**Hand-over note: EOD robot for the army's ordnance workshop**

I spent the day with the bomb-disposal branch and the army workshop that equips it. They need a small tracked robot, driven by radio, with four flippers, a six-axis arm and a parallel gripper. It goes up to a suspect object so that nobody has to. The workshop will build about 30 a year and repair them itself. The arm or a damaged flipper must therefore come off with hand tools.

What they asked for:

- It passes a 500 mm gap, as between seats in a bus. The chassis, flippers stretched out, stands on a 1.1 m van shelf.
- Two people lift it down: 60 kg at most, ready to go.
- It drives at 0.8 m/s, climbs a 30° ramp and gets over a 150 mm kerb. Drops off kerbs are normal and must not break it.
- The arm carries 5 kg at 700 mm from its shoulder, and takes objects up to 110 mm wide from the ground ahead.
- If the power fails, neither the arm nor the gripper may let the load down.
- It runs two hours at an average of 200 W, on batteries changed in the field.
- The operator sees ahead, behind and what the gripper holds. Their consoles use a 2.4 GHz mesh radio.
- A stop button on the robot halts all movement, on a slope too. One failed contact must not defeat it.
- Their accessories clamp to MIL-STD-1913 rail. They want at least 80 mm of it free on each side of the deck.
- It works in rain, puddles and blown sand.

This is a premium product. They will pay for a machine they can trust, but not for tooling that thirty a year cannot carry.

The designer's answer:

**What the loads say**

I start with a guess of 52 kg for the robot, so 57 kg with the load. On a 30° ramp that asks for 57 × 9.81 × 0.5 = 280 N. On a wheel of 85 mm radius it is 12 Nm a side. If the robot stands up on its four flipper tips, each pair lifts half the weight at 230 mm: 280 × 0.23 = 64 Nm. At the arm's full stretch of 0.81 m the load gives 5 × 9.81 × 0.81 = 40 Nm at the shoulder. The arm's own 9 kg or so adds an estimated 36 Nm, so the shoulder must lift 76 Nm.

**Where the width goes**

The usual layout has full-length main tracks with flippers outside them. The batteries then have to go inside the hull and widen it by their 47 mm a side. My layout measures 416 mm over the hub caps' centre screws, so that one would come to 510 mm and miss the gap. I leave the main tracks out. Each corner gets a cleated wheel with a tracked flipper outboard of it, and a battery fills the side between the wheels. The price is that, with the flippers out, nothing drives between the axles, where the floor's screw heads hang 30 mm above the ground.

I would like four separate flipper drives, but the hull floor is full. Two track motors and two flipper motors of 52 mm lie across it, with computer, radio and braking resistor between them and 2 to 3 mm to spare. So the front flippers share one shaft and drive, and the rear ones another.

**Two drives through one axle**

Each track motor gives 11 Nm and drives both wheels of its side through 2:1 toothed belts. That makes 22 Nm, 20 after losses, against the 12 needed. At 600°/s the wheel runs 10.5 × 0.085 = 0.89 m/s. The wheel shafts are hollow, 30 mm outside, and the 20 mm flipper shaft passes through them.

A flipper motor of 50 Nm drives its shaft through 17 and 39 teeth: 50 × 39/17 = 115 Nm, 110 after losses. When the robot drops off a kerb onto its flippers, the shock would run back into that gearhead. The gear therefore sits in a slip clutch of two 20° cones with bronze linings. With 5.2 kN of spring, friction of 0.1 and 29.7 mm radius it slips at 2 × 0.1 × 5200 × 0.0297 / sin 20° = 90 Nm; the nut is set to that by the torque wrench. So 90 × 17/39 = 39 Nm get through to the gearhead. With 8.4 kN it would slip at 146 Nm and let 64 through, more than the gearhead's 50. The motor's driver stops at 85 Nm, a little below the slip.

The pinion runs between two bushes, so the motor's splines pass only torque. Both gear centres are bored in one bulkhead in one set-up, which fixes their 56 mm distance.

**An arm that stays up**

Strain wave drives throughout would be compact, but only their brakes would hold the load. For turret, shoulder and elbow I take single-start worms. Their lead angle is 4.8°, so they hold at rest; motor brakes keep them from creeping as the robot shakes. I pay in efficiency, 31% from a dry start:

- Turret and elbow: 4.5 × 36 × 0.31 = 50 Nm. The elbow needs about 40. The turret, turning the stretched arm on the ramp, needs 76 × sin 30° = 38.
- Shoulder: 9.1 × 34 × 0.31 = 96 Nm, 90 after the belt, against 76.

Forearm roll and wrist pitch need a hollow shaft for the wires in little room, so there I do use strain wave actuators, 20 Nm each, with brakes. The hand lies 86 mm beside the forearm's axis. Bent square, it holds the load 234 mm away: 49 × 0.234 = 11.5 Nm, about 15 with the hand's weight. Tool roll has 10 Nm, enough for a load whose centre lies 200 mm off the axis.

The upper arm is a 42 × 2 tube. A 12 mm hole lets the wires in near its foot, and leaves a section modulus of about 1,800 mm³ there. The shoulder stalls at 131 Nm, and 131,000 / 1,800 = 73 MPa. Even three times that at the hole's edge, 219 MPa, is within the 240 at which 6061-T6 yields. The elbow's motor lies inside the tube.

In the gripper one worm turns two wheels, each swinging a 66 mm parallelogram. The pads open to 2 × 66 × sin 80° = 130 mm. At 13.5 Nm a link they press with 13.5 / 0.066 = 205 N when nearly closed, and harder further open. With rubber at a friction of 0.5 that holds 205 N against a weight of 49 N, and the worm keeps it at rest without power. Shaken, a worm alone can creep, so this motor has a brake too, which makes it 20 mm longer. Even if the worm had no friction, the two links' 27 Nm would put only 27 / 25 / 231 = 0.005 Nm on the brake, which holds 0.02.

**Made thirty times a year**

A cast hull would need patterns and then the same machining, and a welded one would warp round its bores. I bolt and dowel the hull from 6061: side plates, end blocks and bulkheads milled, floor and deck laser-cut and drilled. Flipper plates, links and fingers are 7075. Shafts are 42CrMo4, except the tool spindle and the idlers' axles, which are stainless, and the spur gears are case-hardened 16MnCr5. Battery cases, cheek covers and the camera housing are printed in PA12, which needs no tool. Only tyres, tracks and finger pads need moulds. The track has a woven aramid band inside to hold its tooth pitch.

I buy motors with their drivers, worm sets, actuators, bearings, seals, belts, rails, cameras, radio and computer.

**Power, stop and cables**

Two packs give 2 × 46.8 × 5 = 468 Wh, or 2.3 hours at 200 W. Each sits in its own case outside the hull, behind four screws in closed-end inserts, so changing it never opens the hull.

The drives are fed through two transistors in series, each opened by its own contact of the stop button. The first contact also feeds a release line to the track drivers, and gets its own feed through a transistor on the main board that the second contact holds on. So either contact breaks that line. Without that line their brakes close, even while the robot rolls downhill and holds the supply up itself.

A plugged cable loops from the arm's base to the shoulder with slack for ±170° of turret; pins stop the turret at 172°. Past the shoulder, one plugged lead crosses each joint, inside tubes, hollow shafts and housings.

**Building and mending it**

Bulkheads go on the floor, then motors, flipper shafts, end blocks and side plates. Each axle slides in as a finished cartridge, through its slack belt. Computer, radio, main board and deck follow. The arm is built on the bench, set on the deck rails with four thumb-nut clamps, and plugged in. Flippers are built inside their tracks and go on at the end, before the batteries. A flipper comes off after its hub cap and one circlip.

**Against the brief**

- Gap 500 mm: met, 416. Shelf 1.1 m: met, 964 mm with flippers flat.
- 60 kg: to be weighed; the 52 kg are a guess.
- 0.8 m/s: met, 0.89. Ramp 30°: met on torque, grip to be tested. At a sharp crest the floor grounds unless the flippers lift it.
- Kerb 150 mm: to be tested. With all flippers pointing down the hull stands 197 mm higher, so there is room.
- Drops: to be tested. The clutch lets 39 Nm through to a flipper gearhead rated at 50, and the flippers still have 85 Nm for the 64 that lift the robot.
- 5 kg at 700 mm: met. The pads reach 760 mm wide open and 814 closed.
- 110 mm objects: met, 130. From the ground: met; with the upper arm level, the open pads reach it about 700 mm ahead of the hull's middle, past the flippers' 482.
- Load held without power: met in turret, shoulder, elbow and gripper, by worms. Forearm roll, wrist pitch and tool roll rely on brakes alone. Their holding torque isn't specified yet; it must cover 15 Nm at each wrist joint and 10 at the tool roll.
- Two hours: met with new packs, 2.3. Below 400 / 468 = 85% of their capacity it is missed, so aged packs must be replaced by then, and the capacity in the cold worked out. Battery change in the field: met, four screws a pack.
- Views: met ahead and behind, with cameras in nose, tail and behind the upper arm. The wrist camera leans 32° toward the gripper, since looking straight ahead it would have the closed pads 31° below its line of sight. Leaning, it has them 1° off that line. Wide open, their middle lies about 10° below it and each pad, 65 mm out at 140 mm ahead of the lens, 25° to the side. The camera's angle of view, not specified yet, must therefore exceed 50°; whether it shows the load is to be tested. Radio: 2.4 GHz mesh, but a link with their consoles isn't shown; the army must name the type they use.
- Stop: to be tested. If the first contact sticks on a slope, the second one still drops the release line, without waiting for the processor.
- Rail: met on the left, with 104 mm free behind the arm. On the right as much is bare, but two of the arm's cables cross above it, the lower one by about 20 mm, so for taller accessories it is missed there. Both must be clipped to the rear leg, within 104 − 80 = 24 mm of its clamp, and the lower one's loop behind the turret's motor kept off the rail's end; whether they bend that tightly has to be checked.
- Hand tools: met for arm and flippers. A drive belt still needs the side plate off.
- Rain, puddles and sand: lip seals, gaskets and sealed seams; to be tested.
- Cost: not costed; the three kinds of mould and the bought drives have to be priced first.

Some weak spots stay open. Fifty newton-metres is much for a 52 mm gearhead, so its maker has to confirm them before release. At 30 Nm the flippers would give about 66, barely the even lift. A stair edge between the axles can catch the floor; the flippers must lift it over, which the kerb test has to include. The arm's worms have no slip clutch, since one would drop the load, so a hard blow on the stretched arm can mark a wheel. The army must be asked whether the arm can always be folded before a drop. Stretched sideways with its load, the arm uses 76 of the 57 × 9.81 × 0.205 = 115 Nm that keep the robot upright on the level; across a slope it must stay in. The computer sees to that by its inertial unit, with limits worked out from the centre of gravity once the robot is weighed. The loops at turret and shoulder bend tighter than their cables like at the ends of travel, and are wear parts until they get a wider run or the joints less travel.

**Not yet ready for release**

The tighter run of the two cables that cross the right rail is not yet in the model that follows. It holds up the release, and so do four open points on bought parts: the flipper gearhead's 50 Nm, the holding torque of the brakes at forearm roll, wrist pitch and tool roll, the wrist camera's angle of view, and the type of radio.

design.py (build123d, millimetres) builds the pieces and their assembly, and ends with product, the parts list, where each made piece names the folder of its shop programs. Its other words: bodies: what moves as one, the first standing still; joins: how the copies of a body hold; joints: a tree, each at 0 in the pose drawn; stops: copies that meet at the end of a range; loops: pins that close a linkage; couples: gears, screws, belts and cables; rolls: how it runs on the floor; order: each copy with the way it comes from, and how far; show: about six seconds of the product at work; along: threaded on before the wire is fixed; yearly: how many are made in a year; spec: the ratings, loads, sizes and flows of such a product; drives: what moves each axis; tools: tool points with their payload; harnesses: wires and cables with their ends, holds and runs, cut to length. Part 1 of 6:

FILE: design.py
"""Small tracked EOD robot: four flippers, a six-axis arm and a parallel gripper. Forward is -y, the robot's left is +x."""

from functools import cache
from math import acos, asin, atan2, ceil, cos, degrees, dist, hypot, pi, radians, sin, sqrt, tan
from typing import NamedTuple

from build123d import *


# ---------------------------------------------------------------- pose
FLIPPER_DROOP = 7
UPPER_ARM_RISE = 47
FOREARM_RISE = -6
TOOL_RISE = 50
FINGER_SPREAD = 18

# ---------------------------------------------------------------- hull, measured from the middle between the axles
AXLE_Y, AXLE_HEIGHT = 200, 85
SIDE_IN, SIDE_OUT = 87, 95
HULL_Z, PLATE = 46, 6
GASKET_SHEET, GASKET, FOAM_SHEET, FOAM = 1.5, 1.2, 3, 2  # as cut and as squeezed
DECK_TOP = HULL_Z + GASKET + PLATE
LIP_Y, DECK_Y, NOSE_Y, NOSE_Z, NOSE_WALL = 218, 228, 255, 22, 8
LAMP_Y, LAMP_Z, LAMP_D = 249, 35, 10
BULKHEAD_IN, BULKHEAD_OUT, BULKHEAD_TOP = 36, 44, 14
BOARD_SIZE, BOARD_T, SPACER = (100, 144), 1.6, 5
BOARD_HOLES = [(x, y) for x in (-40, 40) for y in (-66, 0, 66)]
CONNECTOR_PEGS = [*((side * 43.4, side * y) for side in (-1, 1) for y in (14.3, 22.7, -44)), (-10.35, 67.35), (0.35, 67.35), (18, -65.35)]
MODULE_Y, MODULE_SIZE, RESISTOR_SIZE = 96, (60, 40, 46), (64, 40, 20)  # computer, radio and braking resistor
BATTERY_SIZE, BATTERY_WALL, BATTERY_LUG, BATTERY_PANELS = (210, 90, 47), 3, 6, [(-25, 12), (16, 38)]
BATTERY_PORT, BATTERY_PLUG, SOCKET_FLOAT, BATTERY_RIB = (-18, 25), (15.5, 8.2, 8), 0.6, 0.5  # XT60
STOP_AT, SWITCH_AT, SOCKET_AT = (38, 150), (0, 172), (-8, 128)
STOP_D, PANEL_THREAD, PLUG_HEIGHT = 16, 12, 36  # M16 x 1 and M12 x 1
ANTENNA_AT, ANTENNA_TOP = (80, 186), 459
MAST_D, MAST_WALL, MAST_FOOT, MAST_LENGTH, COUPLER_LENGTH, COUPLER_SOCKET, WHIP_THREAD = 9, 2, 14, 292, 35, 18, 6
RAIL_LENGTH, RAIL_HEIGHT, CLAMP_TOP = 320, 9.4, 20
RAIL_SECTION = [(7.8, 0), (7.8, 3.6), (10.6, 6.4), (10.6, 6.9), (8.1, RAIL_HEIGHT)]  # MIL-STD-1913
BEZEL_SIZE, BEZEL_BOSS, PANE_SIZE = (58, 44, 4), (42, 30, 4), (30, 22, 2)

# ---------------------------------------------------------------- standard parts: bore, outside, width
MAIN_BEARING = (30, 42, 7)  # 6806
WHEEL_BEARING = (30, 55, 13)  # 6006
CLUTCH_BEARING = (35, 55, 10)  # 6907
PLATE_BEARING = (40, 52, 7)  # 6808
ENCODER_BEARING = (20, 32, 7)  # 6804
PULLEY_BEARING = (12, 24, 6)  # 6901
IDLER_BEARING = (17, 30, 7)  # 6903
WORM_BEARING = (10, 26, 8)  # 7000
THRUST_BEARING = (12, 32, 10)  # 7201
PILOT_BEARING = (6, 13, 5)  # 686
GRIP_BEARING = (8, 16, 5)  # F8-16M
MAIN_SEAL, WHEEL_SEAL, SLIM_SEAL, WORM_SEAL, TOOL_SEAL = (35, 47, 7), (35, 55, 8), (30, 37, 4), (12, 22, 7), (35, 42, 4)
BONDED_SEAL = (4.9, 8.6, 1)
BLIND_INSERT = (7, 9, 1.2)  # shank, head, the head's thickness
O_RING, COVER_O_RING = (20, 1.8), (57.6, 1.5)
CIRCLIP, SMALL_CIRCLIP = (28.6, 35.6, 1.5, 38.6), (16.2, 20.8, 1, 23.8)  # DIN 471, 30 and 17: groove, back, thickness, over the lugs
CIRCLIP_ROOM = 44  # spread over its shaft, the larger takes 40.5
LARGE_WASHER, THRUST_WASHER, IDLER_SHIM, SHIM = (6.4, 22, 1.5), (38, 62, 1.5), (17.1, 24, 1), 0.3
SHAFT_BUSH = (20, 23, 29.8, 15, 1.5)  # bore, outside, flange, length under it, its thickness
PINION_BUSH, GRIP_BUSH, ROLL_BUSH = (20, 23, 29.8, 5.5, 1.5), (8, 10, 15, 6.5, 1), (10, 12, 12)
DISC_SPRING = (30.5, 60, 3, 4.27)  # EN 16983: bore, outside, thickness, height as set; 4.7 free
DOWEL, SPLINE = (4, 10), (6, 13, 16, 3.5)  # ISO 2338; ISO 14: splines, root, tip, width
SOCKETS = {"Micro-Fit 2x2": (7.1, 7.1, 6), "Micro-Fit 2x4": (13.1, 7.1, 6), "JST GH 4": (6.4, 4.4, 3), "JST SH 4": (5.2, 3, 2.5)}  # along the row, across, deep
SHAFT_D, SEAT_D, SEAT_W = MAIN_BEARING
LAND_D, SEAL_D, SEAL_W = MAIN_SEAL
ABUTMENT_D, COLLAR_D = 40, 33
SLIP, BOND, TIGHT, OVERSIZE = 0.04, 0.1, 0.012, 0.07  # off a pilot, off a bonded seat, on an m5 journal or m6 pin, on a wrapped bush
COUPLING_PLAY, FLANK_PLAY, HEX_PLAY, PUSH = 0.2, 0.15, 0.08, 0.02  # off a motor's hexagon, off splines and a hub cap's hexagon, off a joint shaft's, off an f7 journal
DOWEL_SLOT, RELIEF = 1, 0.3  # room along a dowel's slot, and before a face that must not bear
AXLE_KEY, HUB_KEY = (6, 4, 2.5), (8, 7, 4)  # DIN 6885, the first of the low form: width, height, depth in the shaft
GEAR_KEY, SMALL_KEY = (6, 6, 3.5), (4, 4, 2.5)
PITCH = {2: 0.4, 2.5: 0.45, 3: 0.5, 4: 0.7, 5: 0.8, 6: 1, 8: 1.25}
CLEARANCE = {2: 2.4, 2.5: 2.9, 2.9: 3.4, 3: 3.4, 4: 4.5, 5: 5.5, 6: 6.6, 8: 9}
CAP, BUTTON, SUNK, GRUB, TAPPING = "ISO4762", "ISO7380", "ISO10642", "ISO4026", "TAPPING"
CAP_HEAD = {2: 3.8, 2.5: 4.5, 3: 5.5, 4: 7, 5: 8.5, 6: 10}
BUTTON_HEAD = {3: 5.7, 4: 7.6, 5: 9.5, 6: 10.5, 8: 14}

# ---------------------------------------------------------------- running gear, as distances from the hull's middle plane
DRIVE_MOTOR_D, DRIVE_PILOT_D, DRIVE_SHAFT_D = 52, 26, 12
TRACK_MOTOR_AT = (-48, -16)
TENSIONERS_AT, TENSIONER_THROW, POST_D, POST_HEX = [(-86, 15.5), (86, 21.8)], 4, 21, 18
INNER_BELT, OUTER_BELT, BELT_W, BELT_T = 53, 70, 15, 2  # 5MGT
MOTOR_PULLEY_D, AXLE_PULLEY_D, SHOULDER_PULLEY_D = 33.9, 68.9, 25.9  # 22, 44 and 17 teeth
FLIPPER_MODULE, FLIPPER_TEETH, FLIPPER_PINION_TEETH, FLIPPER_MESH = 2, 39, 17, 189
GEAR_IN, GEAR_OUT, STIRRUP_IN, STIRRUP_OUT, SPIGOT_D, END_PLAY = 46, 61, 63, 68.5, 14, 0.2
CLUTCH_IN, CLUTCH_OUT, CLUTCH_D, CLUTCH_HEX, CLUTCH_THREAD = 8, 65, 61, 31, 30
CONE_ANGLE, CONE_LENGTH, CONE_GAP, LINING = 20, 4.5, 1, 1
SLEEVE_IN, PULLEY_IN, BEARING_IN, BEARING_OUT, HOUSING_OUT, SLEEVE_OUT = 66, 70, 89, 117, 138, 185.5
HOUSING_PILOT_D, HOUSING_FLANGE_D, HOUSING_FLANGE = 70, 88, 6  # the axle's pulley passes through the pilot's bore
WHEEL_IN, WHEEL_WEB, WHEEL_OUT, RIM_D = 100, 140, 145, 148
TYRE_CLEATS, CLEAT_W, CLEAT_H = 20, 7, 5
TRACK_IN, TRACK_OUT, TRACK_BAND, TRACK_PITCH = 155, 205, 4, 25.8
TRACK_TEETH, SPROCKET_TEETH, IDLER_TEETH, TOOTH_R, LUG = 33, 19, 11, 4, 9
FRAME_IN, FRAME_OUT, FLIPPER_PLATE = 165, 195, 5
SPROCKET_IN, SPROCKET_HUB, SPROCKET_WEB, SPROCKET_OUT = 166, 180.5, 190, 194
FLIPPER_LENGTH, FLIPPER_PLATE_R, PLATE_CHAMFER = 230, 57, 1.5
TIP_THROW, TIP_SPIGOT, TIP_KEY, TIP_SHOULDERS = 2, (12.5, 2.5), 4, (FRAME_IN + RELIEF, FRAME_OUT - RELIEF)
CARCASS_T, CARCASS_W, FLIPPER_HEX, CAP_HEX, O_RING_ROOM = 0.8, 47, 17, 41, 2.4
LEAD_IN_D, LEAD_IN_ANGLE = 19, 15  # ISO 3601-2, on the flipper shaft's ends
FLIPPER_SHAFT_D, BUSH_D, _, BUSH_LENGTH, _ = SHAFT_BUSH
HUB_CAP_D, CAP_BOSS_D, CAP_IN, CAP_RECESS, CAP_OUT = 62, 46, 187.4, 203, 205
CAP_SKIRT, SHIELD_GAP = 182.8, 0.5
PLATE_SEAT = SPROCKET_IN - SHIELD_GAP - PLATE_BEARING[2]
GUIDE_SCREWS_AT, GUIDE_POSTS_AT, GUIDE_RAIL_SPAN = (71, 107, 143, 179), (89, 125, 161), (42, 196)
GUIDE_BAR, GUIDE_RAIL_T, GUIDE_BEAD = 10, 5, 9
SPROCKET_R = SPROCKET_TEETH * TRACK_PITCH / (2 * pi) - TRACK_BAND / 2
IDLER_R = IDLER_TEETH * TRACK_PITCH / (2 * pi) - TRACK_BAND / 2
TAPER = degrees(asin((SPROCKET_R - IDLER_R) / FLIPPER_LENGTH))
GUIDE_TOP = SPROCKET_R - TOOTH_R - GUIDE_RAIL_T


class WormSet(NamedTuple):
    """A single-start, right-hand worm of pitch diameter d and its wheel."""
    module: float
    teeth: int
    d: float
    length: float
    face: float

    @property
    def helix(self):
        return degrees(asin(self.module / self.d))

    @property
    def lead(self):
        return pi * self.module / cos(radians(self.helix))

    @property
    def centres(self):
        return (self.teeth * self.lead / pi + self.d) / 2


# ---------------------------------------------------------------- arm
JOINT_WORM = WormSet(1.5, 36, 18, 24, 14)  # turret and elbow
SHOULDER_WORM = WormSet(2, 34, 24, 32, 20)
GRIP_WORM = WormSet(1.25, 25, 15, 20, 10)
BACKLASH = 0.1  # times the module
MOTOR_FACE, MOTOR_WALL, WORM_SHOULDER, WORM_CAP_FACE, WORM_CAP_T = 42, 6, 18, 34, 3  # along the worm, from the wheel
JOINT_MOTOR_D, JOINT_MOTOR_LENGTH, CHAMBER_D, WHEEL_HUB = 28, 118, 59, 10
JOINT_PILOT_D, SHOULDER_PILOT_D, SPINDLE_PILOT_D, ACTUATOR_PILOT_D, SMALL_PILOT_D = 12, 16, 24, 18, 10
JOINT_KEY_SPAN, SHOULDER_KEY_SPAN, KEY_ROOM = (-10, 8), (-16, 16), 46
MOTOR_FLANGE_D, JOINT_HEX, GRIP_HEX, WIRE_NOTCH = 37.5, 6, 5, Pos(0, 17.2)
STOP_R, TABLE_PIN, SPINDLE_PIN = 39, (6, 24), (5, 20)  # the turret's end stop
TABLE_CHAMFER, COVER_CHAMFER = 6, 2
TURRET_Y, TABLE_HEIGHT, TURRET_WHEEL_HEIGHT, SHOULDER_HEIGHT = -50, 207, 168, 341
TABLE_SIZE, LEG_CORNER, LEG_T, LEG_REACH, LEG_TONGUE = (136, 164, 38), (60, 74), 22, 23, (-15, -1)
TABLE_UNDER = TABLE_HEIGHT - TABLE_SIZE[2] / 2 - TURRET_WHEEL_HEIGHT  # this and the next two from the turret's wheel
TABLE_TOP = TABLE_UNDER + TABLE_SIZE[2]
TURRET_BEARING, TURRET_FLANGE, TURRET_FLOOR = 43, (60, 68), -25
RAIL_X = LEG_CORNER[0] + LEG_REACH / sqrt(2)
BOX_SIZE, BOX_AT, BOX_WALL, BOX_LID = (96, 72, 37), (12, -15), 4, 6
BOX_PANEL, BOX_PANEL_AT, BOX_PANEL_OUT = [(19.5, 0), (14.5, 1.5)], 10, 30  # raised on its front
ARM_BOARD_SIZE, ARM_BOARD_HOLES = (64, 46), [(x, y) for x in (-28, 28) for y in (-19, 19)]
SUPPLY_D, TRUNK_D, BRANCH_D = 6.4, 5.7, 5  # the three sizes of cable
GLAND, LARGE_GLAND = (10, 12, 10), (12, 15, 14)  # M10 x 1 and M12 x 1.5: thread, across flats, height
GLAND_D = GLAND[0]
GROMMET, CAN_GROMMET, SERVICE_HOLE = (2, 6, 9, 5), (BRANCH_D, 9, 12, 4), 38  # bore, hole, flange, length
GLAND_NUT, POD_FLOOR, TIE_MOUNT = (13, 3), 2, (10, 3)
SHOULDER_R, SHOULDER_HALF, SHOULDER_FACE, SHOULDER_FLAT, SHOULDER_LID = 45, 26, 38, 43.5, 5
SHOULDER_CHAMBER_D, SHOULDER_HUB, SHOULDER_THRUST, SHOULDER_HEX, WASHER_RECESS = 74, 18, 21, 24, 0.7
SHOULDER_FOOT = SHOULDER_HEIGHT - TURRET_WHEEL_HEIGHT - TURRET_FLANGE[1]
SHOULDER_MOTOR_AT, SHOULDER_MOTOR_D, SHOULDER_MOTOR_LENGTH = (-50, -23), 32, 128
RIBBED_D, RIBBED_BORE, RIBBED_LENGTH, RIBS = 47, 33, 144, 16
SPLITTER_OUTLINE = [(0, -9, 3), (54, -9, 3), (54, 27, 3), (30, 27, 3), (24, 15), (0, 15, 3)]
SPLITTER_T, SPLITTER_BOOT, SPLITTER_SOCKET = 13, (76, 12), (41, 4)
BELT_FLOOR, BELT_CASE, BELT_COVER = 4, 21, 5
SHOULDER_ROLLER_AT, SHOULDER_THROW, POST_TOP, BELT_DOWELS_AT = (-17, -28.9), 2, 23.5, [(-57, -44), (-36, 6.5)]
BELT_CASE_OUTLINE = [(21, 25, 16), (-18, 25, 10), (-27, 14, 6), (-62, 3, 8), (-77, -18, 8), (-77, -32, 8), (-63, -50, 8), (4, -50, 8), (21, -28, 8)]
CHEEK_R, CHEEK_IN, CHEEK_OUT, COVER_OUT = 44, 32, 43, 54
BRIDGE_UNDER, BRIDGE_TOP, BRIDGE_HALF, YOKE_NECK = 50, 59, 26, 82
TUBE_D, TUBE_WALL, NECK_D, SOCKET, TUBE_OFFSET = 42, 2, 50, 30, 16
UPPER_ARM, FOREARM, FOREARM_X = 288, 308, 86
ELBOW_R, ELBOW_NEAR, ELBOW_FAR, ELBOW_LID_D, ELBOW_CAP_D, ELBOW_CAP, ELBOW_BEVEL = 40, 26, 30, 74, 56, 14, 11
HUB_R, HUB_FLANGE_D, HUB_IN, HUB_WEB, HUB_OUT, HUB_NECK = 38, 62, 31, (38, 46), 112, 66
HUB_SEAM, HOOPS_AT, HOOP_WIRE, HOOP_R, HOOP_LEG = 60, (75, 89), 2, 5, 6
DRUM_BORE, DRUM_COVER, COVER_GROOVE = 60, 3, (-3.5, -1.5)
ACTUATOR_D, ACTUATOR_BODY, ACTUATOR_FLANGE, ACTUATOR_NOSE, ACTUATOR_BORE = 72, 48, 6, 9, 12
ROLL_FACE, ROLL_SOCKET, STUB_LENGTH, WRIST_OUT = 242, 66, 24, 122
BLOCK_X, BLOCK_HALF, BLOCK_Z, BLOCK_WALL, PARTITION = (-45, 38), 37, (-22, 46), 5, (15, 19)
CARRIER_X, CARRIER_Z = (-36, 33), (29, 52)
ROLL_MODULE, ROLL_TEETH, ROLL_PINION_TEETH, ROLL_MESH, ROLL_GEAR_Z = 0.8, 54, 18, 160, 20
TOOL_FLANGE_D, TOOL_FLANGE, PALM_FOOT_D, PALM_FOOT = 58, (53, 59), 56.5, 4
TOOL_LAND = CARRIER_Z[1] - TOOL_SEAL[2]
TOOL_PILOT, TOOL_DOWEL = (25, 2), Pos(23, 0, TOOL_FLANGE[1])
SIDE_COVER_SIZE, SIDE_PORT = (60, 39, 16), (36, 33, 5.5)
ROLL_MOTOR_LENGTH, GRIP_MOTOR_LENGTH = 118, 94
MOTOR_BOX_STEP, MOTOR_BOX_END, MOTOR_BOX_FLANGE, PRINT_WALL = -78, -142, 4, 2.5
CAMERA_AT, CAMERA_TILT, CAMERA_BOX, CAMERA_PIVOT = (0, 105, 60), 32, (62, 50, 60), (84, 18)  # tilted toward the gripper
BRACKET_HALF, CAMERA_LUG = 11, 10
PALM_HALF, PALM_FLOOR, FORK, LINK_HALF, FINGER_HALF = 21, 68, 9, 8.8, 16
DRIVE_PIVOT, IDLE_PIVOT, LINK_LENGTH, PIVOT_D, DOWEL_AT = (GRIP_WORM.centres, 86), (8, 118), 66, 6, 7
PALM_BRIDGE, PIVOT_THREAD, DOWEL_D, IDLE_SUNK = (102, 110), 5, 3, 5
LINK_HEEL, LINK_SLOT, GRIP_HUB_D = 11, 6.3, 20
GEAR_CASE_R, GEAR_CHAMBER_R, GEAR_CASE_SIDE, WORM_WAY = 19, 17.6, (5.2, 6.1), 9.2
WHEEL_PHASE = 15.25 * 360 / GRIP_WORM.teeth  # the dowels lie a quarter pitch past a tooth: turned over, the same wheel meshes on the worm's other side
FINGER_CRANK, FINGER_KNEE, PAD_SIZE, PAD_RIDGES = 20, 39, (32, 62, 5), 11
KNUCKLE = (IDLE_PIVOT[0] - DRIVE_PIVOT[0], IDLE_PIVOT[1] - DRIVE_PIVOT[1])
FINGER_FACE = PAD_SIZE[2] - DRIVE_PIVOT[0]
BOTTLE_D, BOTTLE_HEIGHT, BOTTLE_AT, BOTTLE_LEAN, HOSE_D = 125, 414, (107, -666, 632), 3.5, 17


# ---------------------------------------------------------------- frames
def polar(radius, angle, centre=(0, 0)):
    return centre[0] + radius * cos(radians(angle)), centre[1] + radius * sin(radians(angle))


def facing(point, way):
    return Location(Plane(point, z_dir=way))


def up(z):
    return Pos(0, 0, z)


def spin(angle):
    return Rot(0, 0, angle)


def ring(diameter, count, z, first=0, down=False):
    """Seats on a bolt circle."""
    return [spin(first + 360 * k / count) * Pos(diameter / 2, 0, z) * (OVER if down else HERE) for k in range(count)]


X, Y, Z = Vector(1, 0, 0), Vector(0, 1, 0), Vector(0, 0, 1)
HERE, OVER, SIDEWAYS, FORWARD = Location(), Rot(180, 0, 0), Location(Plane.YZ), Location(Plane.XZ)
BOTH = [HERE, spin(180)]

HULL = up(AXLE_HEIGHT)
HALVES = [HULL * half for half in BOTH]
SIDES = [half * SIDEWAYS for half in HALVES]
AXLES = [Pos(-AXLE_Y, 0), Pos(AXLE_Y, 0)]
CORNERS = [side * axle for side in SIDES for axle in AXLES]  # left front, left rear, right rear, right front
FLIPPERS = [corner * spin(angle) for corner, angle in zip(CORNERS, 2 * (180 + FLIPPER_DROOP, -FLIPPER_DROOP))]
FLIPPER_SHAFTS = [FLIPPERS[1], FLIPPERS[3]]  # rear, front
TIP = Pos(FLIPPER_LENGTH, 0)
RUNS = [up((FRAME_IN + FRAME_OUT) / 2) * turn * spin(-TAPER) for turn in (HERE, OVER)]
FLIPPER_MOTOR_AT = polar(FLIPPER_MODULE * (FLIPPER_TEETH + FLIPPER_PINION_TEETH) / 2, FLIPPER_MESH, (AXLE_Y, 0))
TRACK_MOTOR, FLIPPER_MOTOR = Pos(*TRACK_MOTOR_AT, BULKHEAD_IN), Pos(*FLIPPER_MOTOR_AT, BULKHEAD_IN)
STIRRUP, PACK_PLUG = Pos(*FLIPPER_MOTOR_AT), Pos(*BATTERY_PORT, SIDE_OUT)
TENSIONERS = [Pos(*at) * turn for at, turn in zip(TENSIONERS_AT, BOTH[::-1])]
ROLLERS = [place * up(belt + BELT_W / 2 - IDLER_BEARING[2]) for place, belt in zip(TENSIONERS, (INNER_BELT, OUTER_BELT))]
PULLEY_SEAT, TIP_PIVOT = Pos(*TRACK_MOTOR_AT, SIDE_IN), Pos(0, TIP_THROW)
FLOOR_DOWELS = [Pos((BULKHEAD_IN + BULKHEAD_OUT) / 2, y, 2 - HULL_Z) for y in (-175, 175)]
STIRRUP_DOWELS = ring(53, 2, BULKHEAD_OUT, 90)
END_DOWELS = [Pos(end * (NOSE_Y - NOSE_WALL / 2), z, SIDE_IN) for end in (-1, 1) for z in (-13, 13)]
FLIPPER_PINION = FLIPPER_MOTOR * spin(FLIPPER_MESH + 180 + ((FLIPPER_MESH + FLIPPER_DROOP) * FLIPPER_TEETH + 180) / FLIPPER_PINION_TEETH)
ENCODER = Pos(-AXLE_Y, 0, BULKHEAD_IN) * OVER
NOSE = Pos(0, -NOSE_Y, 0) * FORWARD
LAMP = Pos(0, -LAMP_Y, LAMP_Z) * FORWARD
MODULES = [*(half * Pos(0, -MODULE_Y, -HULL_Z) for half in BOTH), up(-HULL_Z)]
MAIN_BOARD = up(BULKHEAD_TOP + SPACER)
DECK = HULL * up(DECK_TOP)
RAILS = [Pos(-RAIL_X, 0), Pos(RAIL_X, 0)]
ANTENNAS = [Pos(side * ANTENNA_AT[0], ANTENNA_AT[1]) * turn for side, turn in zip((1, -1), BOTH)]

TABLE = Pos(0, TURRET_Y, TABLE_HEIGHT)
QUARTERS = [(1, 1), (-1, 1), (-1, -1), (1, -1)]
LEGS = [Pos(a * LEG_CORNER[0], b * LEG_CORNER[1]) * spin(degrees(atan2(b, a))) for a, b in QUARTERS]
LEG_FOOT = AXLE_HEIGHT + DECK_TOP + CLAMP_TOP - TABLE_HEIGHT
CLAMPS = [Pos((leg * Pos(LEG_REACH, 0, LEG_FOOT - CLAMP_TOP)).position) * spin(90 - 90 * a * b) for leg, (a, b) in zip(LEGS, QUARTERS)]  # the rear nuts point outboard
BOX = Pos(-TABLE_SIZE[0] / 2, *BOX_AT) * spin(180) * SIDEWAYS  # x forward, y up, z outward
ARM_BOARD = up(BOX_WALL + SPACER)
BOX_GLANDS = [facing((side * BOX_SIZE[0] / 2, y, 26), side * X) for side, y in ((-1, 17), (-1, -17), (1, -17))]

# A worm joint's frame: z along the wheel's axis, the worm along y at +x, its drive at -y.
TURRET = Pos(0, TURRET_Y, TURRET_WHEEL_HEIGHT) * spin(180)
SHOULDER = Location(Plane((0, TURRET_Y, SHOULDER_HEIGHT), x_dir=-Z, z_dir=X))
UPPER = Pos(0, TURRET_Y, SHOULDER_HEIGHT) * Rot(90 - UPPER_ARM_RISE, 0, 0)
FORE = UPPER * Pos(0, TUBE_OFFSET - JOINT_WORM.centres, UPPER_ARM) * Rot(UPPER_ARM_RISE - FOREARM_RISE, 0, 0)
ELBOW = UPPER * Pos(0, TUBE_OFFSET - JOINT_WORM.centres, UPPER_ARM) * SIDEWAYS
WORM = Pos(JOINT_WORM.centres, 0) * Rot(-90, 0, 0)
WORMS = [TURRET * WORM, ELBOW * WORM]
BIG_WORM = Pos(SHOULDER_WORM.centres, 0) * Rot(-90, 0, 0)
BELT_DRIVE = Pos(0, TURRET_Y - SHOULDER_FACE, SHOULDER_HEIGHT - SHOULDER_WORM.centres) * FORWARD
SHOULDER_MOTOR = Pos(*SHOULDER_MOTOR_AT)
SHOULDER_ROLLER = Pos(*SHOULDER_ROLLER_AT) * spin(180 + degrees(atan2(*SHOULDER_MOTOR_AT[::-1])))
POST_PIVOT = Pos(SHOULDER_THROW, 0)
BELT_DOWELS = [Pos(*at, BELT_CASE - 2.5) for at in BELT_DOWELS_AT]
RIBBED_END = SHOULDER_MOTOR * up(-RIBBED_LENGTH) * OVER
SPLITTER = Location(Plane((RIBBED_D / 2, 0, 32 - RIBBED_LENGTH), x_dir=-Z, z_dir=X))  # on the ribbed housing: x backward, y up
LOOP_PLUG = Pos(*SPLITTER_SOCKET, SPLITTER_T)
TABLE_STOP = Pos(0, -STOP_R, TURRET_FLANGE[1] - 1) * OVER
SPINDLE_STOP = facing((0, STOP_R + 3, sum(TURRET_FLANGE) / 2 - 0.5), -Y)
INSPECTION = Pos(0, -SHOULDER_FLAT) * FORWARD
CLIPS = [Pos(72, -2, SHOULDER_HALF) * spin(-10), Location(Plane((72, SHOULDER_FACE, 9), x_dir=-Z, z_dir=Y)) * spin(60)]
YOKE = UPPER * SIDEWAYS
CHEEKS = [YOKE, YOKE * up(-CHEEK_IN - CHEEK_OUT)]
UPPER_TUBE = Pos(0, TUBE_OFFSET, YOKE_NECK - SOCKET)
UPPER_TUBE_LENGTH = UPPER_ARM - MOTOR_FACE - YOKE_NECK + SOCKET
POD_EYE, POD_GLAND, POD_PORT = facing((0, 50, 36), Y), facing((0, 36, 14), -Z), 52  # from the tube's foot
FORE_TUBE = Pos(FOREARM_X, 0, HUB_NECK - SOCKET)
FORE_TUBE_LENGTH = ROLL_FACE - ROLL_SOCKET - HUB_NECK + SOCKET
HUB = FORE * SIDEWAYS
HOOPS = [Location(Plane((HUB_R + 1, 0, z), x_dir=Z, z_dir=X)) for z in HOOPS_AT]
ROLL = FORE * Pos(FOREARM_X, 0, ROLL_FACE)
WRIST = FORE * up(FOREARM) * SIDEWAYS
WRIST_IN = BLOCK_X[1] + ACTUATOR_NOSE
HAND = FORE * up(FOREARM) * Rot(FOREARM_RISE - TOOL_RISE, 0, 0)
PITCH_CASE, PITCH_OUTPUT = WRIST * up(WRIST_IN) * OVER, HAND * SIDEWAYS * up(WRIST_IN) * OVER
ROLL_MOTOR = Pos(*polar(ROLL_MODULE * (ROLL_TEETH + ROLL_PINION_TEETH) / 2, ROLL_MESH), PARTITION[0])
ROLL_PINION = ROLL_MOTOR * spin(ROLL_MESH + 180 + (ROLL_MESH * ROLL_TEETH + 180) / ROLL_PINION_TEETH)
TIE_MOUNTS = [ROLL * Pos(0, 17, -ACTUATOR_BODY) * OVER, PITCH_CASE * Pos(0, 17, -ACTUATOR_BODY) * OVER,
              HAND * Pos(4, BLOCK_HALF - BLOCK_WALL, -10) * FORWARD * spin(90), HAND * Pos(0, 3, TOOL_FLANGE[0] - GRIP_MOTOR_LENGTH) * OVER]
SIDE_COVER = Pos(BLOCK_X[0], 0, -2) * spin(180) * SIDEWAYS
BOX_DRAIN = Pos(-16.5, -31.4, MOTOR_BOX_END) * OVER  # at the corner that is lowest while the gripper points up
WRIST_CAMERA = Pos(*CAMERA_AT) * Rot(CAMERA_TILT, 0, 0)
CAMERAS = [*(half * NOSE for half in HALVES), HAND * WRIST_CAMERA]
DRIVE_LINKS = [HAND * side * Pos(DRIVE_PIVOT[0], 0, DRIVE_PIVOT[1]) * Rot(0, FINGER_SPREAD, 0) for side in BOTH]
IDLE_LINKS = [HAND * side * Pos(IDLE_PIVOT[0], 0, IDLE_PIVOT[1]) * Rot(0, FINGER_SPREAD, 0) for side in BOTH]
FINGERS = [link * up(LINK_LENGTH) * Rot(0, -FINGER_SPREAD, 0) * side for link, side in zip(DRIVE_LINKS, BOTH)]
CRANK = Pos(0, -FINGER_HALF, FINGER_KNEE) * Rot(-FINGER_CRANK, 0, 0)
PADS = [finger * CRANK * Pos(0, FINGER_HALF, 3 + PAD_SIZE[1] / 2) * side * Pos(FINGER_FACE, 0) * spin(180) * SIDEWAYS for finger, side in zip(FINGERS, BOTH)]
GRIP_WHEEL = FORWARD * spin(WHEEL_PHASE)
DRIVE_PIVOTS, IDLE_PIVOTS = ([facing((side * x, -PALM_HALF, z), -Y) for side in (1, -1)] for x, z in (DRIVE_PIVOT, IDLE_PIVOT))
BOTTLE = Pos(*BOTTLE_AT) * Rot(0, -BOTTLE_LEAN, 0)


class Socket(NamedTuple):
    """A keyed socket in a bought unit: z out of its mouth, x along its row."""
    kind: str
    place: Location


def rear_sockets(kind, length, *spots):
    return [Socket(kind, spot * up(-length) * OVER) for spot in spots]


# A drive in the arm's chain has two sockets, in and out; those with eight ways also pass the wrist camera's lines through
JOINT_SOCKETS = rear_sockets("Micro-Fit 2x4", JOINT_MOTOR_LENGTH, Pos(0, -5.5), Pos(0, 5.5))
SHOULDER_SOCKETS = rear_sockets("Micro-Fit 2x2", SHOULDER_MOTOR_LENGTH, HERE)
ACTUATOR_SOCKETS = rear_sockets("Micro-Fit 2x4", ACTUATOR_BODY, spin(60) * Pos(0, -12.5), spin(-60) * Pos(0, -12.5))
ROLL_SOCKETS = rear_sockets("Micro-Fit 2x2", ROLL_MOTOR_LENGTH, Pos(0, 5.5), Pos(0, -5.5))
GRIP_SOCKETS = rear_sockets("Micro-Fit 2x2", GRIP_MOTOR_LENGTH, Pos(0, -6))
CAMERA_SOCKETS, POD_SOCKETS = rear_sockets("JST GH 4", 22, Pos(0, 8)), rear_sockets("JST SH 4", 12, HERE)


def finger_pivots(side):
    return [facing((side * x, -FINGER_HALF, z), -Y) for x, z in ((0, 0), KNUCKLE)]


def seen_from(frame, place):
    return frame.inverse() * place


# ---------------------------------------------------------------- screws
class Screws(NamedTuple):
    """A set of like screws. Each seat is under a head, with z out of the work; the thread begins grip below it."""
    standard: str
    d: float
    length: float
    grip: float
    seats: list

    def at(self, *places):
        return self._replace(seats=[place * seat for place in places for seat in self.seats])


def radial(z, angles, diameter=NECK_D):
    return [spin(angle) * facing((diameter / 2, 0, z), X) for angle in angles]


RIM = [(x * (SIDE_IN + SIDE_OUT) / 2, y) for x in (-1, 1) for y in (63 * (k - 3.5) for k in range(8))]
LIPS = [(x, y * (LIP_Y + DECK_Y) / 2) for y in (-1, 1) for x in (-24, 24)]
UNDER = -HULL_Z - PLATE
FLOOR_SCREWS = Screws(BUTTON, 4, 16, PLATE, [Pos(x, y, UNDER) * OVER for x, y in RIM + LIPS])
DECK_SCREWS = Screws(BUTTON, 4, 16, PLATE + GASKET, [Pos(x, y, DECK_TOP) for x, y in RIM + LIPS])
SEALED_GRIP = PLATE + BONDED_SEAL[2]  # screws that pass the floor inside its sealed rim have a bonded seal under the head
BULKHEAD_SCREWS = Screws(BUTTON, 4, 16, SEALED_GRIP, [Pos((BULKHEAD_IN + BULKHEAD_OUT) / 2, y, -HULL_Z - SEALED_GRIP) * OVER for y in range(-190, 191, 95)])
MODULE_SCREWS = Screws(BUTTON, 4, 16, SEALED_GRIP, ring(44, 2, -SEALED_GRIP, down=True))
END_SCREWS = Screws(BUTTON, 4, 16, SIDE_OUT - SIDE_IN, [Pos(end * y, z, SIDE_OUT) for end in (-1, 1) for y, z in ((243, -26), (251, 0), (243, 26))])
HOUSING_SCREWS = Screws(CAP, 4, 14, HOUSING_FLANGE, ring(79, 6, SIDE_OUT + HOUSING_FLANGE, 30))
DRIVE_MOTOR_SCREWS = Screws(SUNK, 5, 16, BULKHEAD_OUT - BULKHEAD_IN, ring(42, 4, BULKHEAD_OUT - BULKHEAD_IN, 45))
ENCODER_SCREWS = Screws(CAP, 3, 16, 10, ring(39, 2, 10, 90))
TENSIONER_SCREWS = Screws(SUNK, 6, 20, SIDE_OUT - SIDE_IN, [Pos(TENSIONER_THROW, 0, SIDE_OUT), Pos(TENSIONER_THROW, 0, BULKHEAD_IN) * OVER])
STIRRUP_SCREWS = Screws(CAP, 5, 20, 13, [Pos(a * 8, b * 26.5, BULKHEAD_OUT + 13) for a, b in QUARTERS])
SPIGOT_SCREW = Screws(BUTTON, 6, 16, 2, [up(SIDE_OUT + LARGE_WASHER[2])])
PACK_PLUG_SCREWS = Screws(SUNK, 3, 8, FOAM, ring(25, 2, FOAM))
GEAR_SCREW = Screws(GRUB, 5, 8, 0, radial(CLUTCH_IN + 12, [180], FLIPPER_SHAFT_D + 2 * 8 - SLIP))
BATTERY_SCREWS = Screws(BUTTON, 4, 12, BATTERY_LUG, [Pos(a * 110, b * 39, SIDE_OUT + BATTERY_LUG) for a, b in QUARTERS])
BOARD_SCREWS = Screws(CAP, 3, 12, BOARD_T + SPACER, [Pos(x, y, BOARD_T) for x, y in BOARD_HOLES])
BEZEL_SCREWS = Screws(BUTTON, 3, 10, BEZEL_SIZE[2], [Pos(x, y, BEZEL_SIZE[2]) for x in (-25, 25) for y in (-17, 0, 17)])
CAMERA_SCREWS = Screws(CAP, 2, 5, 2, ring(36, 2, -BEZEL_BOSS[2] - 2, down=True))
RAIL_SCREWS = Screws(CAP, 4, 8, 2, [Pos(0, y, 2) for y in range(-150, 151, 60)])
MAST_SCREW = Screws(CAP, 4, 16, 4, radial(21, [180], MAST_D + 2 * 16))
GUIDE_SCREWS = Screws(BUTTON, 3, 10, FLIPPER_PLATE, [Pos(x, FLIPPER_PLATE_R - GUIDE_BAR / 2, 0) for x in GUIDE_SCREWS_AT])
GUIDE_HALF = (FRAME_OUT - FRAME_IN) / 2
GUIDE_POINTS = [tuple((run * seat).position)[:2] for run in RUNS for seat in GUIDE_SCREWS.seats]
OUTER_SCREWS = GUIDE_SCREWS._replace(seats=[Pos(*point, FRAME_OUT + FLIPPER_PLATE) for point in GUIDE_POINTS])
INNER_SCREWS = GUIDE_SCREWS._replace(seats=[Pos(*point, FRAME_IN - FLIPPER_PLATE) * OVER for point in GUIDE_POINTS])
SLIDER_SCREWS = Screws(SUNK, 3, 10, GUIDE_RAIL_T, [Pos(x, GUIDE_TOP + GUIDE_RAIL_T) * Rot(-90, 0, 0) for x in GUIDE_POSTS_AT[::2]])
TIP_SCREWS = Screws(BUTTON, 6, 12, FLIPPER_PLATE - TIP_SPIGOT[1], [up(FRAME_IN - FLIPPER_PLATE) * OVER, up(FRAME_OUT + FLIPPER_PLATE)])
HUB_CAP_SCREWS = Screws(BUTTON, 4, 10, CAP_OUT - FRAME_OUT - FLIPPER_PLATE, ring(50, 6, CAP_OUT, 30))
CENTRE_SCREW = Screws(BUTTON, 6, 16, 1.8, [up(CAP_RECESS + LARGE_WASHER[2])])

LEG_SCREWS = Screws(BUTTON, 5, 25, LEG_TONGUE[1] - LEG_TONGUE[0], [Pos(x, 0, LEG_TONGUE[0]) * OVER for x in (-9, -20)])
LEG_PLUGS = Screws(BUTTON, 4, 6, 0, [facing((5, side * LEG_T / 2, -9), side * Y) for side in (-1, 1)])  # these and the other plugs keep threads for accessories clean
FOOT_SCREW = Screws(SUNK, 6, 20, CLAMP_TOP - RAIL_HEIGHT, [up(RAIL_HEIGHT) * OVER])
TURRET_CASE_SCREWS = Screws(CAP, 4, 40, 32, [Pos(*polar(36.5, angle), TABLE_UNDER - 32) * OVER for angle in (75, 145, 215, 285)])
WORM_CAP_SCREWS = Screws(BUTTON, 3, 8, WORM_CAP_T, ring(32, 6, WORM_CAP_FACE + WORM_CAP_T))
JOINT_MOTOR_SCREWS = Screws(CAP, 2.5, 10, MOTOR_WALL, ring(17, 4, MOTOR_WALL, 45))
FLANGE_SCREWS = Screws(CAP, 2.5, 10, MOTOR_WALL - 2.6, ring(32.8, 4, 2.6, 45, down=True))
CAN_SCREWS = Screws(CAP, 3, 10, 4, [Pos(a * 14, b * 16, -MOTOR_FACE - 4) * OVER for a, b in QUARTERS])
BOX_SCREWS = Screws(BUTTON, 4, 12, BOX_WALL, [Pos(x, y, BOX_WALL) for x in (-16, 16) for y in (2, 24)])
BOX_LID_SCREWS = Screws(BUTTON, 3, 12, GASKET + BOX_LID, [Pos(a * 42.5, b * 30.5, BOX_SIZE[2] + GASKET + BOX_LID) for a, b in QUARTERS])
BOX_PLUGS = Screws(CAP, 2, 4, 0, [facing((BOX_SIZE[0] / 2, -28, z), X) for z in (16, 21, 26)])
ARM_BOARD_SCREWS = Screws(CAP, 3, 8, BOARD_T, [Pos(x, y, BOARD_T) for x, y in ARM_BOARD_HOLES])
SPINDLE_SCREWS = Screws(SUNK, 5, 20, TURRET_FLANGE[1] - TURRET_FLANGE[0], [Pos(a * 20, b * 15, TURRET_FLANGE[0]) * OVER for a, b in QUARTERS])
SHOULDER_LID_SCREWS = Screws(SUNK, 3, 10, SHOULDER_LID, ring(81, 6, SHOULDER_HALF + SHOULDER_LID))
INSPECTION_SCREWS = Screws(BUTTON, 3, 6, 2, [Pos(x, y, 2) for x in (-5, 5) for y in (-13, 0, 13)])
BELT_CASE_SCREWS = Screws(CAP, 4, 12, BELT_FLOOR, ring(42, 3, BELT_FLOOR, 70))
BELT_COVER_SCREWS = Screws(BUTTON, 3, 35, BELT_CASE + BELT_COVER, [Pos(*polar(21, angle), BELT_CASE + BELT_COVER) for angle in (120, 35, -70)])
RIBBED_SCREWS = BELT_COVER_SCREWS._replace(seats=ring(41, 4, BELT_CASE + BELT_COVER, 5 * 360 / RIBS)[:3])
BELT_EDGE_SCREWS = Screws(BUTTON, 3, 12, BELT_COVER, [Pos(*at, BELT_CASE + BELT_COVER) for at in ((-23, 12.5), (-17, 20), (1, -43.5))])
POST_SCREW = Screws(CAP, 5, 30, POST_TOP - 5, [POST_PIVOT * up(POST_TOP - 5)])
END_CAP_SCREWS = Screws(BUTTON, 3, 10, 5, ring(41, 4, 5))
SPLITTER_SCREWS = Screws(BUTTON, 3, 20, SPLITTER_T, [Pos(x, 0, SPLITTER_T) for x in (5, 19)])
SHOULDER_MOTOR_SCREWS = Screws(SUNK, 3, 8, BELT_FLOOR, ring(26, 4, BELT_FLOOR, 45))
PILOT_CAP_SCREWS = Screws(BUTTON, 3, 6, 2, ring(28, 4, BELT_CASE + BELT_COVER + 2, 45))
CLIP_SCREW = Screws(BUTTON, 3, 6, 1.2, [up(1.2)])
YOKE_SCREWS = Screws(BUTTON, 5, 20, BRIDGE_TOP - BRIDGE_UNDER, [Pos(a * (CHEEK_IN + CHEEK_OUT) / 2, TUBE_OFFSET + b * 17, BRIDGE_TOP) for a, b in QUARTERS])
YOKE_PLUGS = Screws(BUTTON, 3, 6, 0, [facing((side * 30, TUBE_OFFSET - BRIDGE_HALF, BRIDGE_UNDER + 3.5), -Y) for side in (-1, 1)])
CHEEK_SCREWS = Screws(BUTTON, 8, 16, 2.5, [turn * up(CHEEK_OUT + 2) for turn in (HERE, OVER)])
COVER_SCREWS = Screws(CAP, 3, 10, 5, ring(56, 3, CHEEK_OUT + 5, 70))
TUBE_PINS = Screws(BUTTON, 3, 6, 0, radial(0, (30, 150, 270)))
UPPER_PINS = TUBE_PINS._replace(seats=radial(14, [270]) + radial(24, [270]) + radial(UPPER_TUBE_LENGTH - 20, (45, 135, 225, 315)))
FORE_PINS = TUBE_PINS.at(up(18), up(FORE_TUBE_LENGTH - 20))
POD_SCREWS = Screws(CAP, 2, 6, 4, [facing((0, TUBE_D / 2 + 4, z), Y) for z in (68, 78)])
ELBOW_LID_SCREWS = Screws(SUNK, 3, 8, 3, ring(65.5, 6, -ELBOW_NEAR, 45, down=True))
ELBOW_CAP_SCREWS = Screws(CAP, 3, 16, 11, ring(48, 10, -ELBOW_NEAR - 11, 9, down=True))
GREASE_PLUGS = Screws(BUTTON, 3, 6, 0, [Pos(47, 0, -ELBOW_NEAR) * OVER, facing((JOINT_WORM.centres + ELBOW_NEAR - ELBOW_BEVEL / 2, 0, ELBOW_BEVEL / 2 - ELBOW_NEAR), X - Z)])
HUB_SCREWS = Screws(CAP, 5, 14, HUB_WEB[1] - HUB_WEB[0], ring(46, 6, HUB_WEB[1]))
DRUM_COVER_SCREWS = Screws(BUTTON, 3, 8, DRUM_COVER, ring(66, 6, DRUM_COVER))
ACTUATOR_SCREWS = Screws(CAP, 3, 8, 3, ring(66, 8, 3, 22.5))
OUTPUT_SCREWS = Screws(CAP, 3, 10, BLOCK_WALL, ring(27, 6, ACTUATOR_NOSE + BLOCK_WALL))
STUB_SCREWS = Screws(BUTTON, 4, 8, 4, radial(ACTUATOR_NOSE + 13, (45, 135, 225, 315)))
WRIST_PLUGS = Screws(BUTTON, 3, 5, 0, radial(65, (51, 66), ACTUATOR_D))
BLOCK_PLUG = Screws(BUTTON, 3, 5, 0, [facing((31, -BLOCK_HALF, 2), -Y)])
CARRIER_SCREWS = Screws(BUTTON, 3, 10, BLOCK_WALL, [*(facing((x, side * BLOCK_HALF, 36), side * Y) for side in (-1, 1) for x in (-23, 0, 23)),
                                                     *(facing((CARRIER_X[0] - BLOCK_WALL, y, 36), -X) for y in (-21, 0, 21))])
SIDE_COVER_SCREWS = Screws(BUTTON, 3, 20, SIDE_COVER_SIZE[2], [Pos(a * 24, b * 13, SIDE_COVER_SIZE[2]) for a, b in QUARTERS])
ROLL_MOTOR_SCREWS = Screws(SUNK, 3, 8, PARTITION[1] - PARTITION[0], ring(19, 2, PARTITION[1] - PARTITION[0], 90))
GRIP_MOTOR_SCREWS = Screws(CAP, 2, 6, 3.5, ring(17, 3, 3.5))
MOTOR_BOX_SCREWS = Screws(CAP, 3, 12, GASKET + MOTOR_BOX_FLANGE, [Pos(x, y, BLOCK_Z[0] - GASKET - MOTOR_BOX_FLANGE) * OVER for x in (-40.5, 33.5) for y in (-32.5, 32.5)])
BRACKET_SCREWS = Screws(CAP, 3, 10, 5, [facing((x, BLOCK_HALF + 5, z), Y) for x in (-15, 15) for z in (9, 25)])
TILT_SCREW = Screws(BUTTON, 5, 20, CAMERA_LUG, [facing((-BRACKET_HALF - CAMERA_LUG, *CAMERA_PIVOT), -X)])
WRIST_BEZEL_SCREWS = BEZEL_SCREWS._replace(standard=TAPPING, d=2.9, length=9.5)
CAMERA_PLUGS = Screws(TAPPING, 2.2, 4.5, 0, [facing((-CAMERA_BOX[0] / 2, -8, z), -X) for z in (-17, -44)])
PALM_SCREWS = Screws(CAP, 3, 10, PALM_FOOT, [side * Pos(*polar(25.25, angle), TOOL_FLANGE[1] + PALM_FOOT) for side in BOTH for angle in (72, 90, 108)])
PALM_BRIDGE_SCREWS = Screws(SUNK, 3, 20, PALM_HALF - FORK, [facing((a * 8.5, b * PALM_HALF, sum(PALM_BRIDGE) / 2), b * Y) for a, b in QUARTERS])


def tool_screw(side):
    """They plug the threads that take a hook or blade on a finger."""
    return Screws(BUTTON, 4, 8, 0, [CRANK * facing((side * (FINGER_FACE + 6), 0, z), -Y) for z in (7, 52)])


# ---------------------------------------------------------------- sketches
def outline(points):
    """A closed outline through (x, y) or (x, y, corner radius)."""
    with BuildSketch() as sketch:
        Polygon(*[point[:2] for point in points], align=None)
        for x, y, radius in (point for point in points if len(point) == 3 and point[2]):
            fillet(sketch.vertices().sort_by_distance((x, y, 0))[0], radius)
    return sketch.sketch


def span(x0, x1, y0, y1, radius=0):
    return outline([(x0, y0, radius), (x1, y0, radius), (x1, y1, radius), (x0, y1, radius)])


def oblong(width, height, radius=0):
    return span(-width / 2, width / 2, -height / 2, height / 2, radius)


def clipped(x0, x1, y0, y1, corner):
    """A rectangle with chamfered corners."""
    with BuildSketch() as sketch:
        add(span(x0, x1, y0, y1))
        chamfer(sketch.vertices(), corner)
    return sketch.sketch


def symmetric(half):
    return outline([*half, *((-x, *rest) for x, *rest in reversed(half))])


def wrap(a, ra, b, rb):
    """What a belt round two circles encloses."""
    way = degrees(atan2(b[1] - a[1], b[0] - a[0]))
    turn = degrees(acos((ra - rb) / dist(a, b)))
    with BuildSketch() as sketch:
        with BuildLine():
            back = ThreePointArc(polar(ra, way + turn, a), polar(ra, way + 180, a), polar(ra, way - turn, a))
            front = ThreePointArc(polar(rb, way - turn, b), polar(rb, way, b), polar(rb, way + turn, b))
            Line(back @ 1, front @ 0)
            Line(front @ 1, back @ 0)
        make_face()
    return sketch.sketch


def slot(a, b, width):
    return wrap(a, width / 2, b, width / 2)


def hexagon(across_flats, corner=0):
    return outline([(*polar(across_flats / sqrt(3), 60 * k), corner) for k in range(6)])

def splines(play=0, backlash=0):
    """Straight-sided splines, centred on their root circle; the play comes off the shaft."""
    count, root, tip, width = SPLINE
    with BuildSketch() as sketch:
        Circle((root - play) / 2)
        with PolarLocations(0, count):
            add(span(0, (tip - 10 * play) / 2, (backlash - width) / 2, (width - backlash) / 2))
        fillet([corner for corner in sketch.vertices() if hypot(corner.X, corner.Y) > root / 2 + 1], 0.5)
    return sketch.sketch


def dee(diameter, flat):
    with BuildSketch() as sketch:
        Circle(diameter / 2)
        add(span(flat, diameter, -diameter, diameter), mode=Mode.SUBTRACT)
    return sketch.sketch


def drum(radius, block, blend):
    """A circle with a block on it, blended where they meet."""
    with BuildSketch() as sketch:
        middle = block.center()
        with Locations(spin(degrees(atan2(middle.Y, middle.X)))):
            Circle(radius)
        add(block)
        fillet([v for v in sketch.vertices() if abs(hypot(v.X, v.Y) - radius) < 1e-4], blend)
    return sketch.sketch


def involute(module, teeth):
    """A gear's section, 20 degrees, with a tooth on +x."""
    pitch, angle = module * teeth / 2, radians(20)
    base, root, tip = pitch * cos(angle), pitch - 1.25 * module, pitch + module
    start = max(base, root)

    def half(radius):
        roll = acos(base / max(radius, base))
        return degrees((pi / 2 - BACKLASH) / teeth + tan(angle) - angle - tan(roll) + roll)

    edges = []
    for k in range(teeth):
        at, step = 360 * k / teeth, 360 / teeth
        for side in (-1, 1):
            flank = [polar(r, at + side * half(r)) for r in (root, start, (start + tip) / 2, tip)]
            edges.append(Edge.make_three_point_arc(*flank[1:]))
            if start > root:
                edges.append(Edge.make_line(*flank[:2]))
        edges.append(Edge.make_three_point_arc(*(polar(tip, at + side * half(tip)) for side in (-1, 0, 1))))
        edges.append(Edge.make_three_point_arc(*(polar(root, at + a) for a in (half(root), step / 2, step - half(root)))))
    return Face(Wire(edges))


# ---------------------------------------------------------------- features, each acting on the part being built
def pad(sketch, z0, z1, *places, mode=Mode.ADD):
    """Extrudes a sketch from z0 to z1, at each of the places."""
    prism = extrude(up(z0) * sketch, z1 - z0, dir=Z, mode=Mode.PRIVATE)
    with Locations(*places or [HERE]):
        add(prism, mode=mode)


def pocket(sketch, z0, z1, *places):
    pad(sketch, z0, z1, *places, mode=Mode.SUBTRACT)


def boss(diameter, z0, z1, *places, mode=Mode.ADD):
    with Locations(*[place * up((z0 + z1) / 2) for place in places or [HERE]]):
        Cylinder(diameter / 2, z1 - z0, mode=mode)


def bore(diameter, z0, z1, *places):
    boss(diameter, z0, z1, *places, mode=Mode.SUBTRACT)


def turned(profile, *places, mode=Mode.ADD):
    """Revolves a closed profile of (diameter, z) or (diameter, z, chamfer)."""
    corners, points = [Vector(p[0] / 2, p[1]) for p in profile], []
    for k, (corner, given) in enumerate(zip(corners, profile)):
        neighbours = (corners[k - 1], corners[(k + 1) % len(corners)])
        points += [corner + (n - corner).normalized() * given[2] for n in neighbours] if len(given) == 3 else [corner]
    solid = revolve(Plane.XZ * outline([(p.X, p.Y) for p in points]), Axis.Z, mode=Mode.PRIVATE)
    with Locations(*places or [HERE]):
        add(solid, mode=mode)


def seat(diameter, mouth, floor, *places):
    """A bore with a lead-in at its mouth."""
    lead = 0.5 if floor > mouth else -0.5
    turned([(0, mouth), (diameter + 1, mouth), (diameter, mouth + lead), (diameter, floor), (0, floor)], *places, mode=Mode.SUBTRACT)


def clear(screws, sunk=0, past=0):
    """Clearance holes, with their countersinks, or with counterbores sunk deep."""
    bore(CLEARANCE[screws.d], -screws.grip - past, 0, *screws.seats)
    if screws.standard == SUNK:
        turned([(0, 0), (2.24 * screws.d, 0), (screws.d, -0.62 * screws.d), (0, -0.62 * screws.d)], *screws.seats, mode=Mode.SUBTRACT)
    if sunk:
        bore(ceil(2 * CAP_HEAD[screws.d] + 1) / 2, 0, sunk, *screws.seats)


def thread_end(screws):
    return screws.length + ceil(3 * PITCH[screws.d] + 0.1) / 2


def tap(screws, through=0):
    """Tapped holes: blind, with the tap drill running on, or through so much metal."""
    end = screws.grip + through if through else thread_end(screws)
    bore(screws.d, -end, -screws.grip, *screws.seats)
    if not through:
        bore(screws.d - PITCH[screws.d], -end - 2 * PITCH[screws.d], -end, *screws.seats)


def dowel_holes(*places, depth=DOWEL[1] / 2 + 1):
    """Reamed into both sides of the joint on which each place lies."""
    bore(DOWEL[0], -depth, depth, *places)


def hole_and_slot(fixed, free, depth=DOWEL[1] / 2 + 1):
    """For two dowels that stand in another piece: the slot points at the hole, and takes up the scatter of their distance."""
    along = free.position - fixed.position
    dowel_holes(fixed, depth=depth)
    pocket(slot((-DOWEL_SLOT / 2, 0), (DOWEL_SLOT / 2, 0), DOWEL[0]), -depth, depth, Pos(free.position) * spin(degrees(atan2(along.Y, along.X))))


def flats(across, z0, z1, *places):
    """Mills a hexagon on a round."""
    with BuildSketch() as waste:
        Circle(across)
        add(hexagon(across), mode=Mode.SUBTRACT)
    pocket(waste.sketch, z0, z1, *places)


def keyseat(shaft, key, z0, z1, *turns):
    pocket(slot((0, z0 + key[0] / 2), (0, z1 - key[0] / 2), key[0]), shaft / 2 - key[2], shaft, *[turn * SIDEWAYS for turn in turns or [HERE]])


def keyway_top(shaft, key):
    return shaft / 2 + key[1] - key[2] + 0.3


def keyway(shaft, key, z0, z1, *turns):
    pocket(span(0, keyway_top(shaft, key), -key[0] / 2, key[0] / 2), z0, z1, *turns)


def circlip_groove(z, way):
    """Profile points of the groove for a clip that bears at z and lies toward way, listed with z rising."""
    z0, z1 = sorted((z, z + way * (CIRCLIP[2] + 0.1)))
    return [(SHAFT_D, z0), (CIRCLIP[0], z0), (CIRCLIP[0], z1), (SHAFT_D, z1)]


def worm_thread(worm):
    """Cuts the 40 degree thread round the blank's middle."""
    root, top = worm.d / 2 - 1.25 * worm.module, worm.d / 2 + 1.1 * worm.module
    flank = [(r, worm.lead / 4 + (r - worm.d / 2) * tan(radians(20))) for r in (root, top)]
    groove = Plane.XZ * outline([*flank, *((r, -z) for r, z in reversed(flank))])
    turn = sweep(groove, Edge.make_helix(worm.lead, worm.lead, worm.d / 2), is_frenet=True, mode=Mode.PRIVATE)
    turns = ceil(worm.length / 2 / worm.lead + 0.5)
    for k in range(-turns, turns):
        add(up(k * worm.lead) * turn, mode=Mode.SUBTRACT, clean=False)


def worm_blank(worm, collar):
    top = worm.d + 2 * worm.module
    return [(collar, -worm.length / 2), (top, -worm.length / 2, worm.module), (top, worm.length / 2, worm.module), (collar, worm.length / 2)]
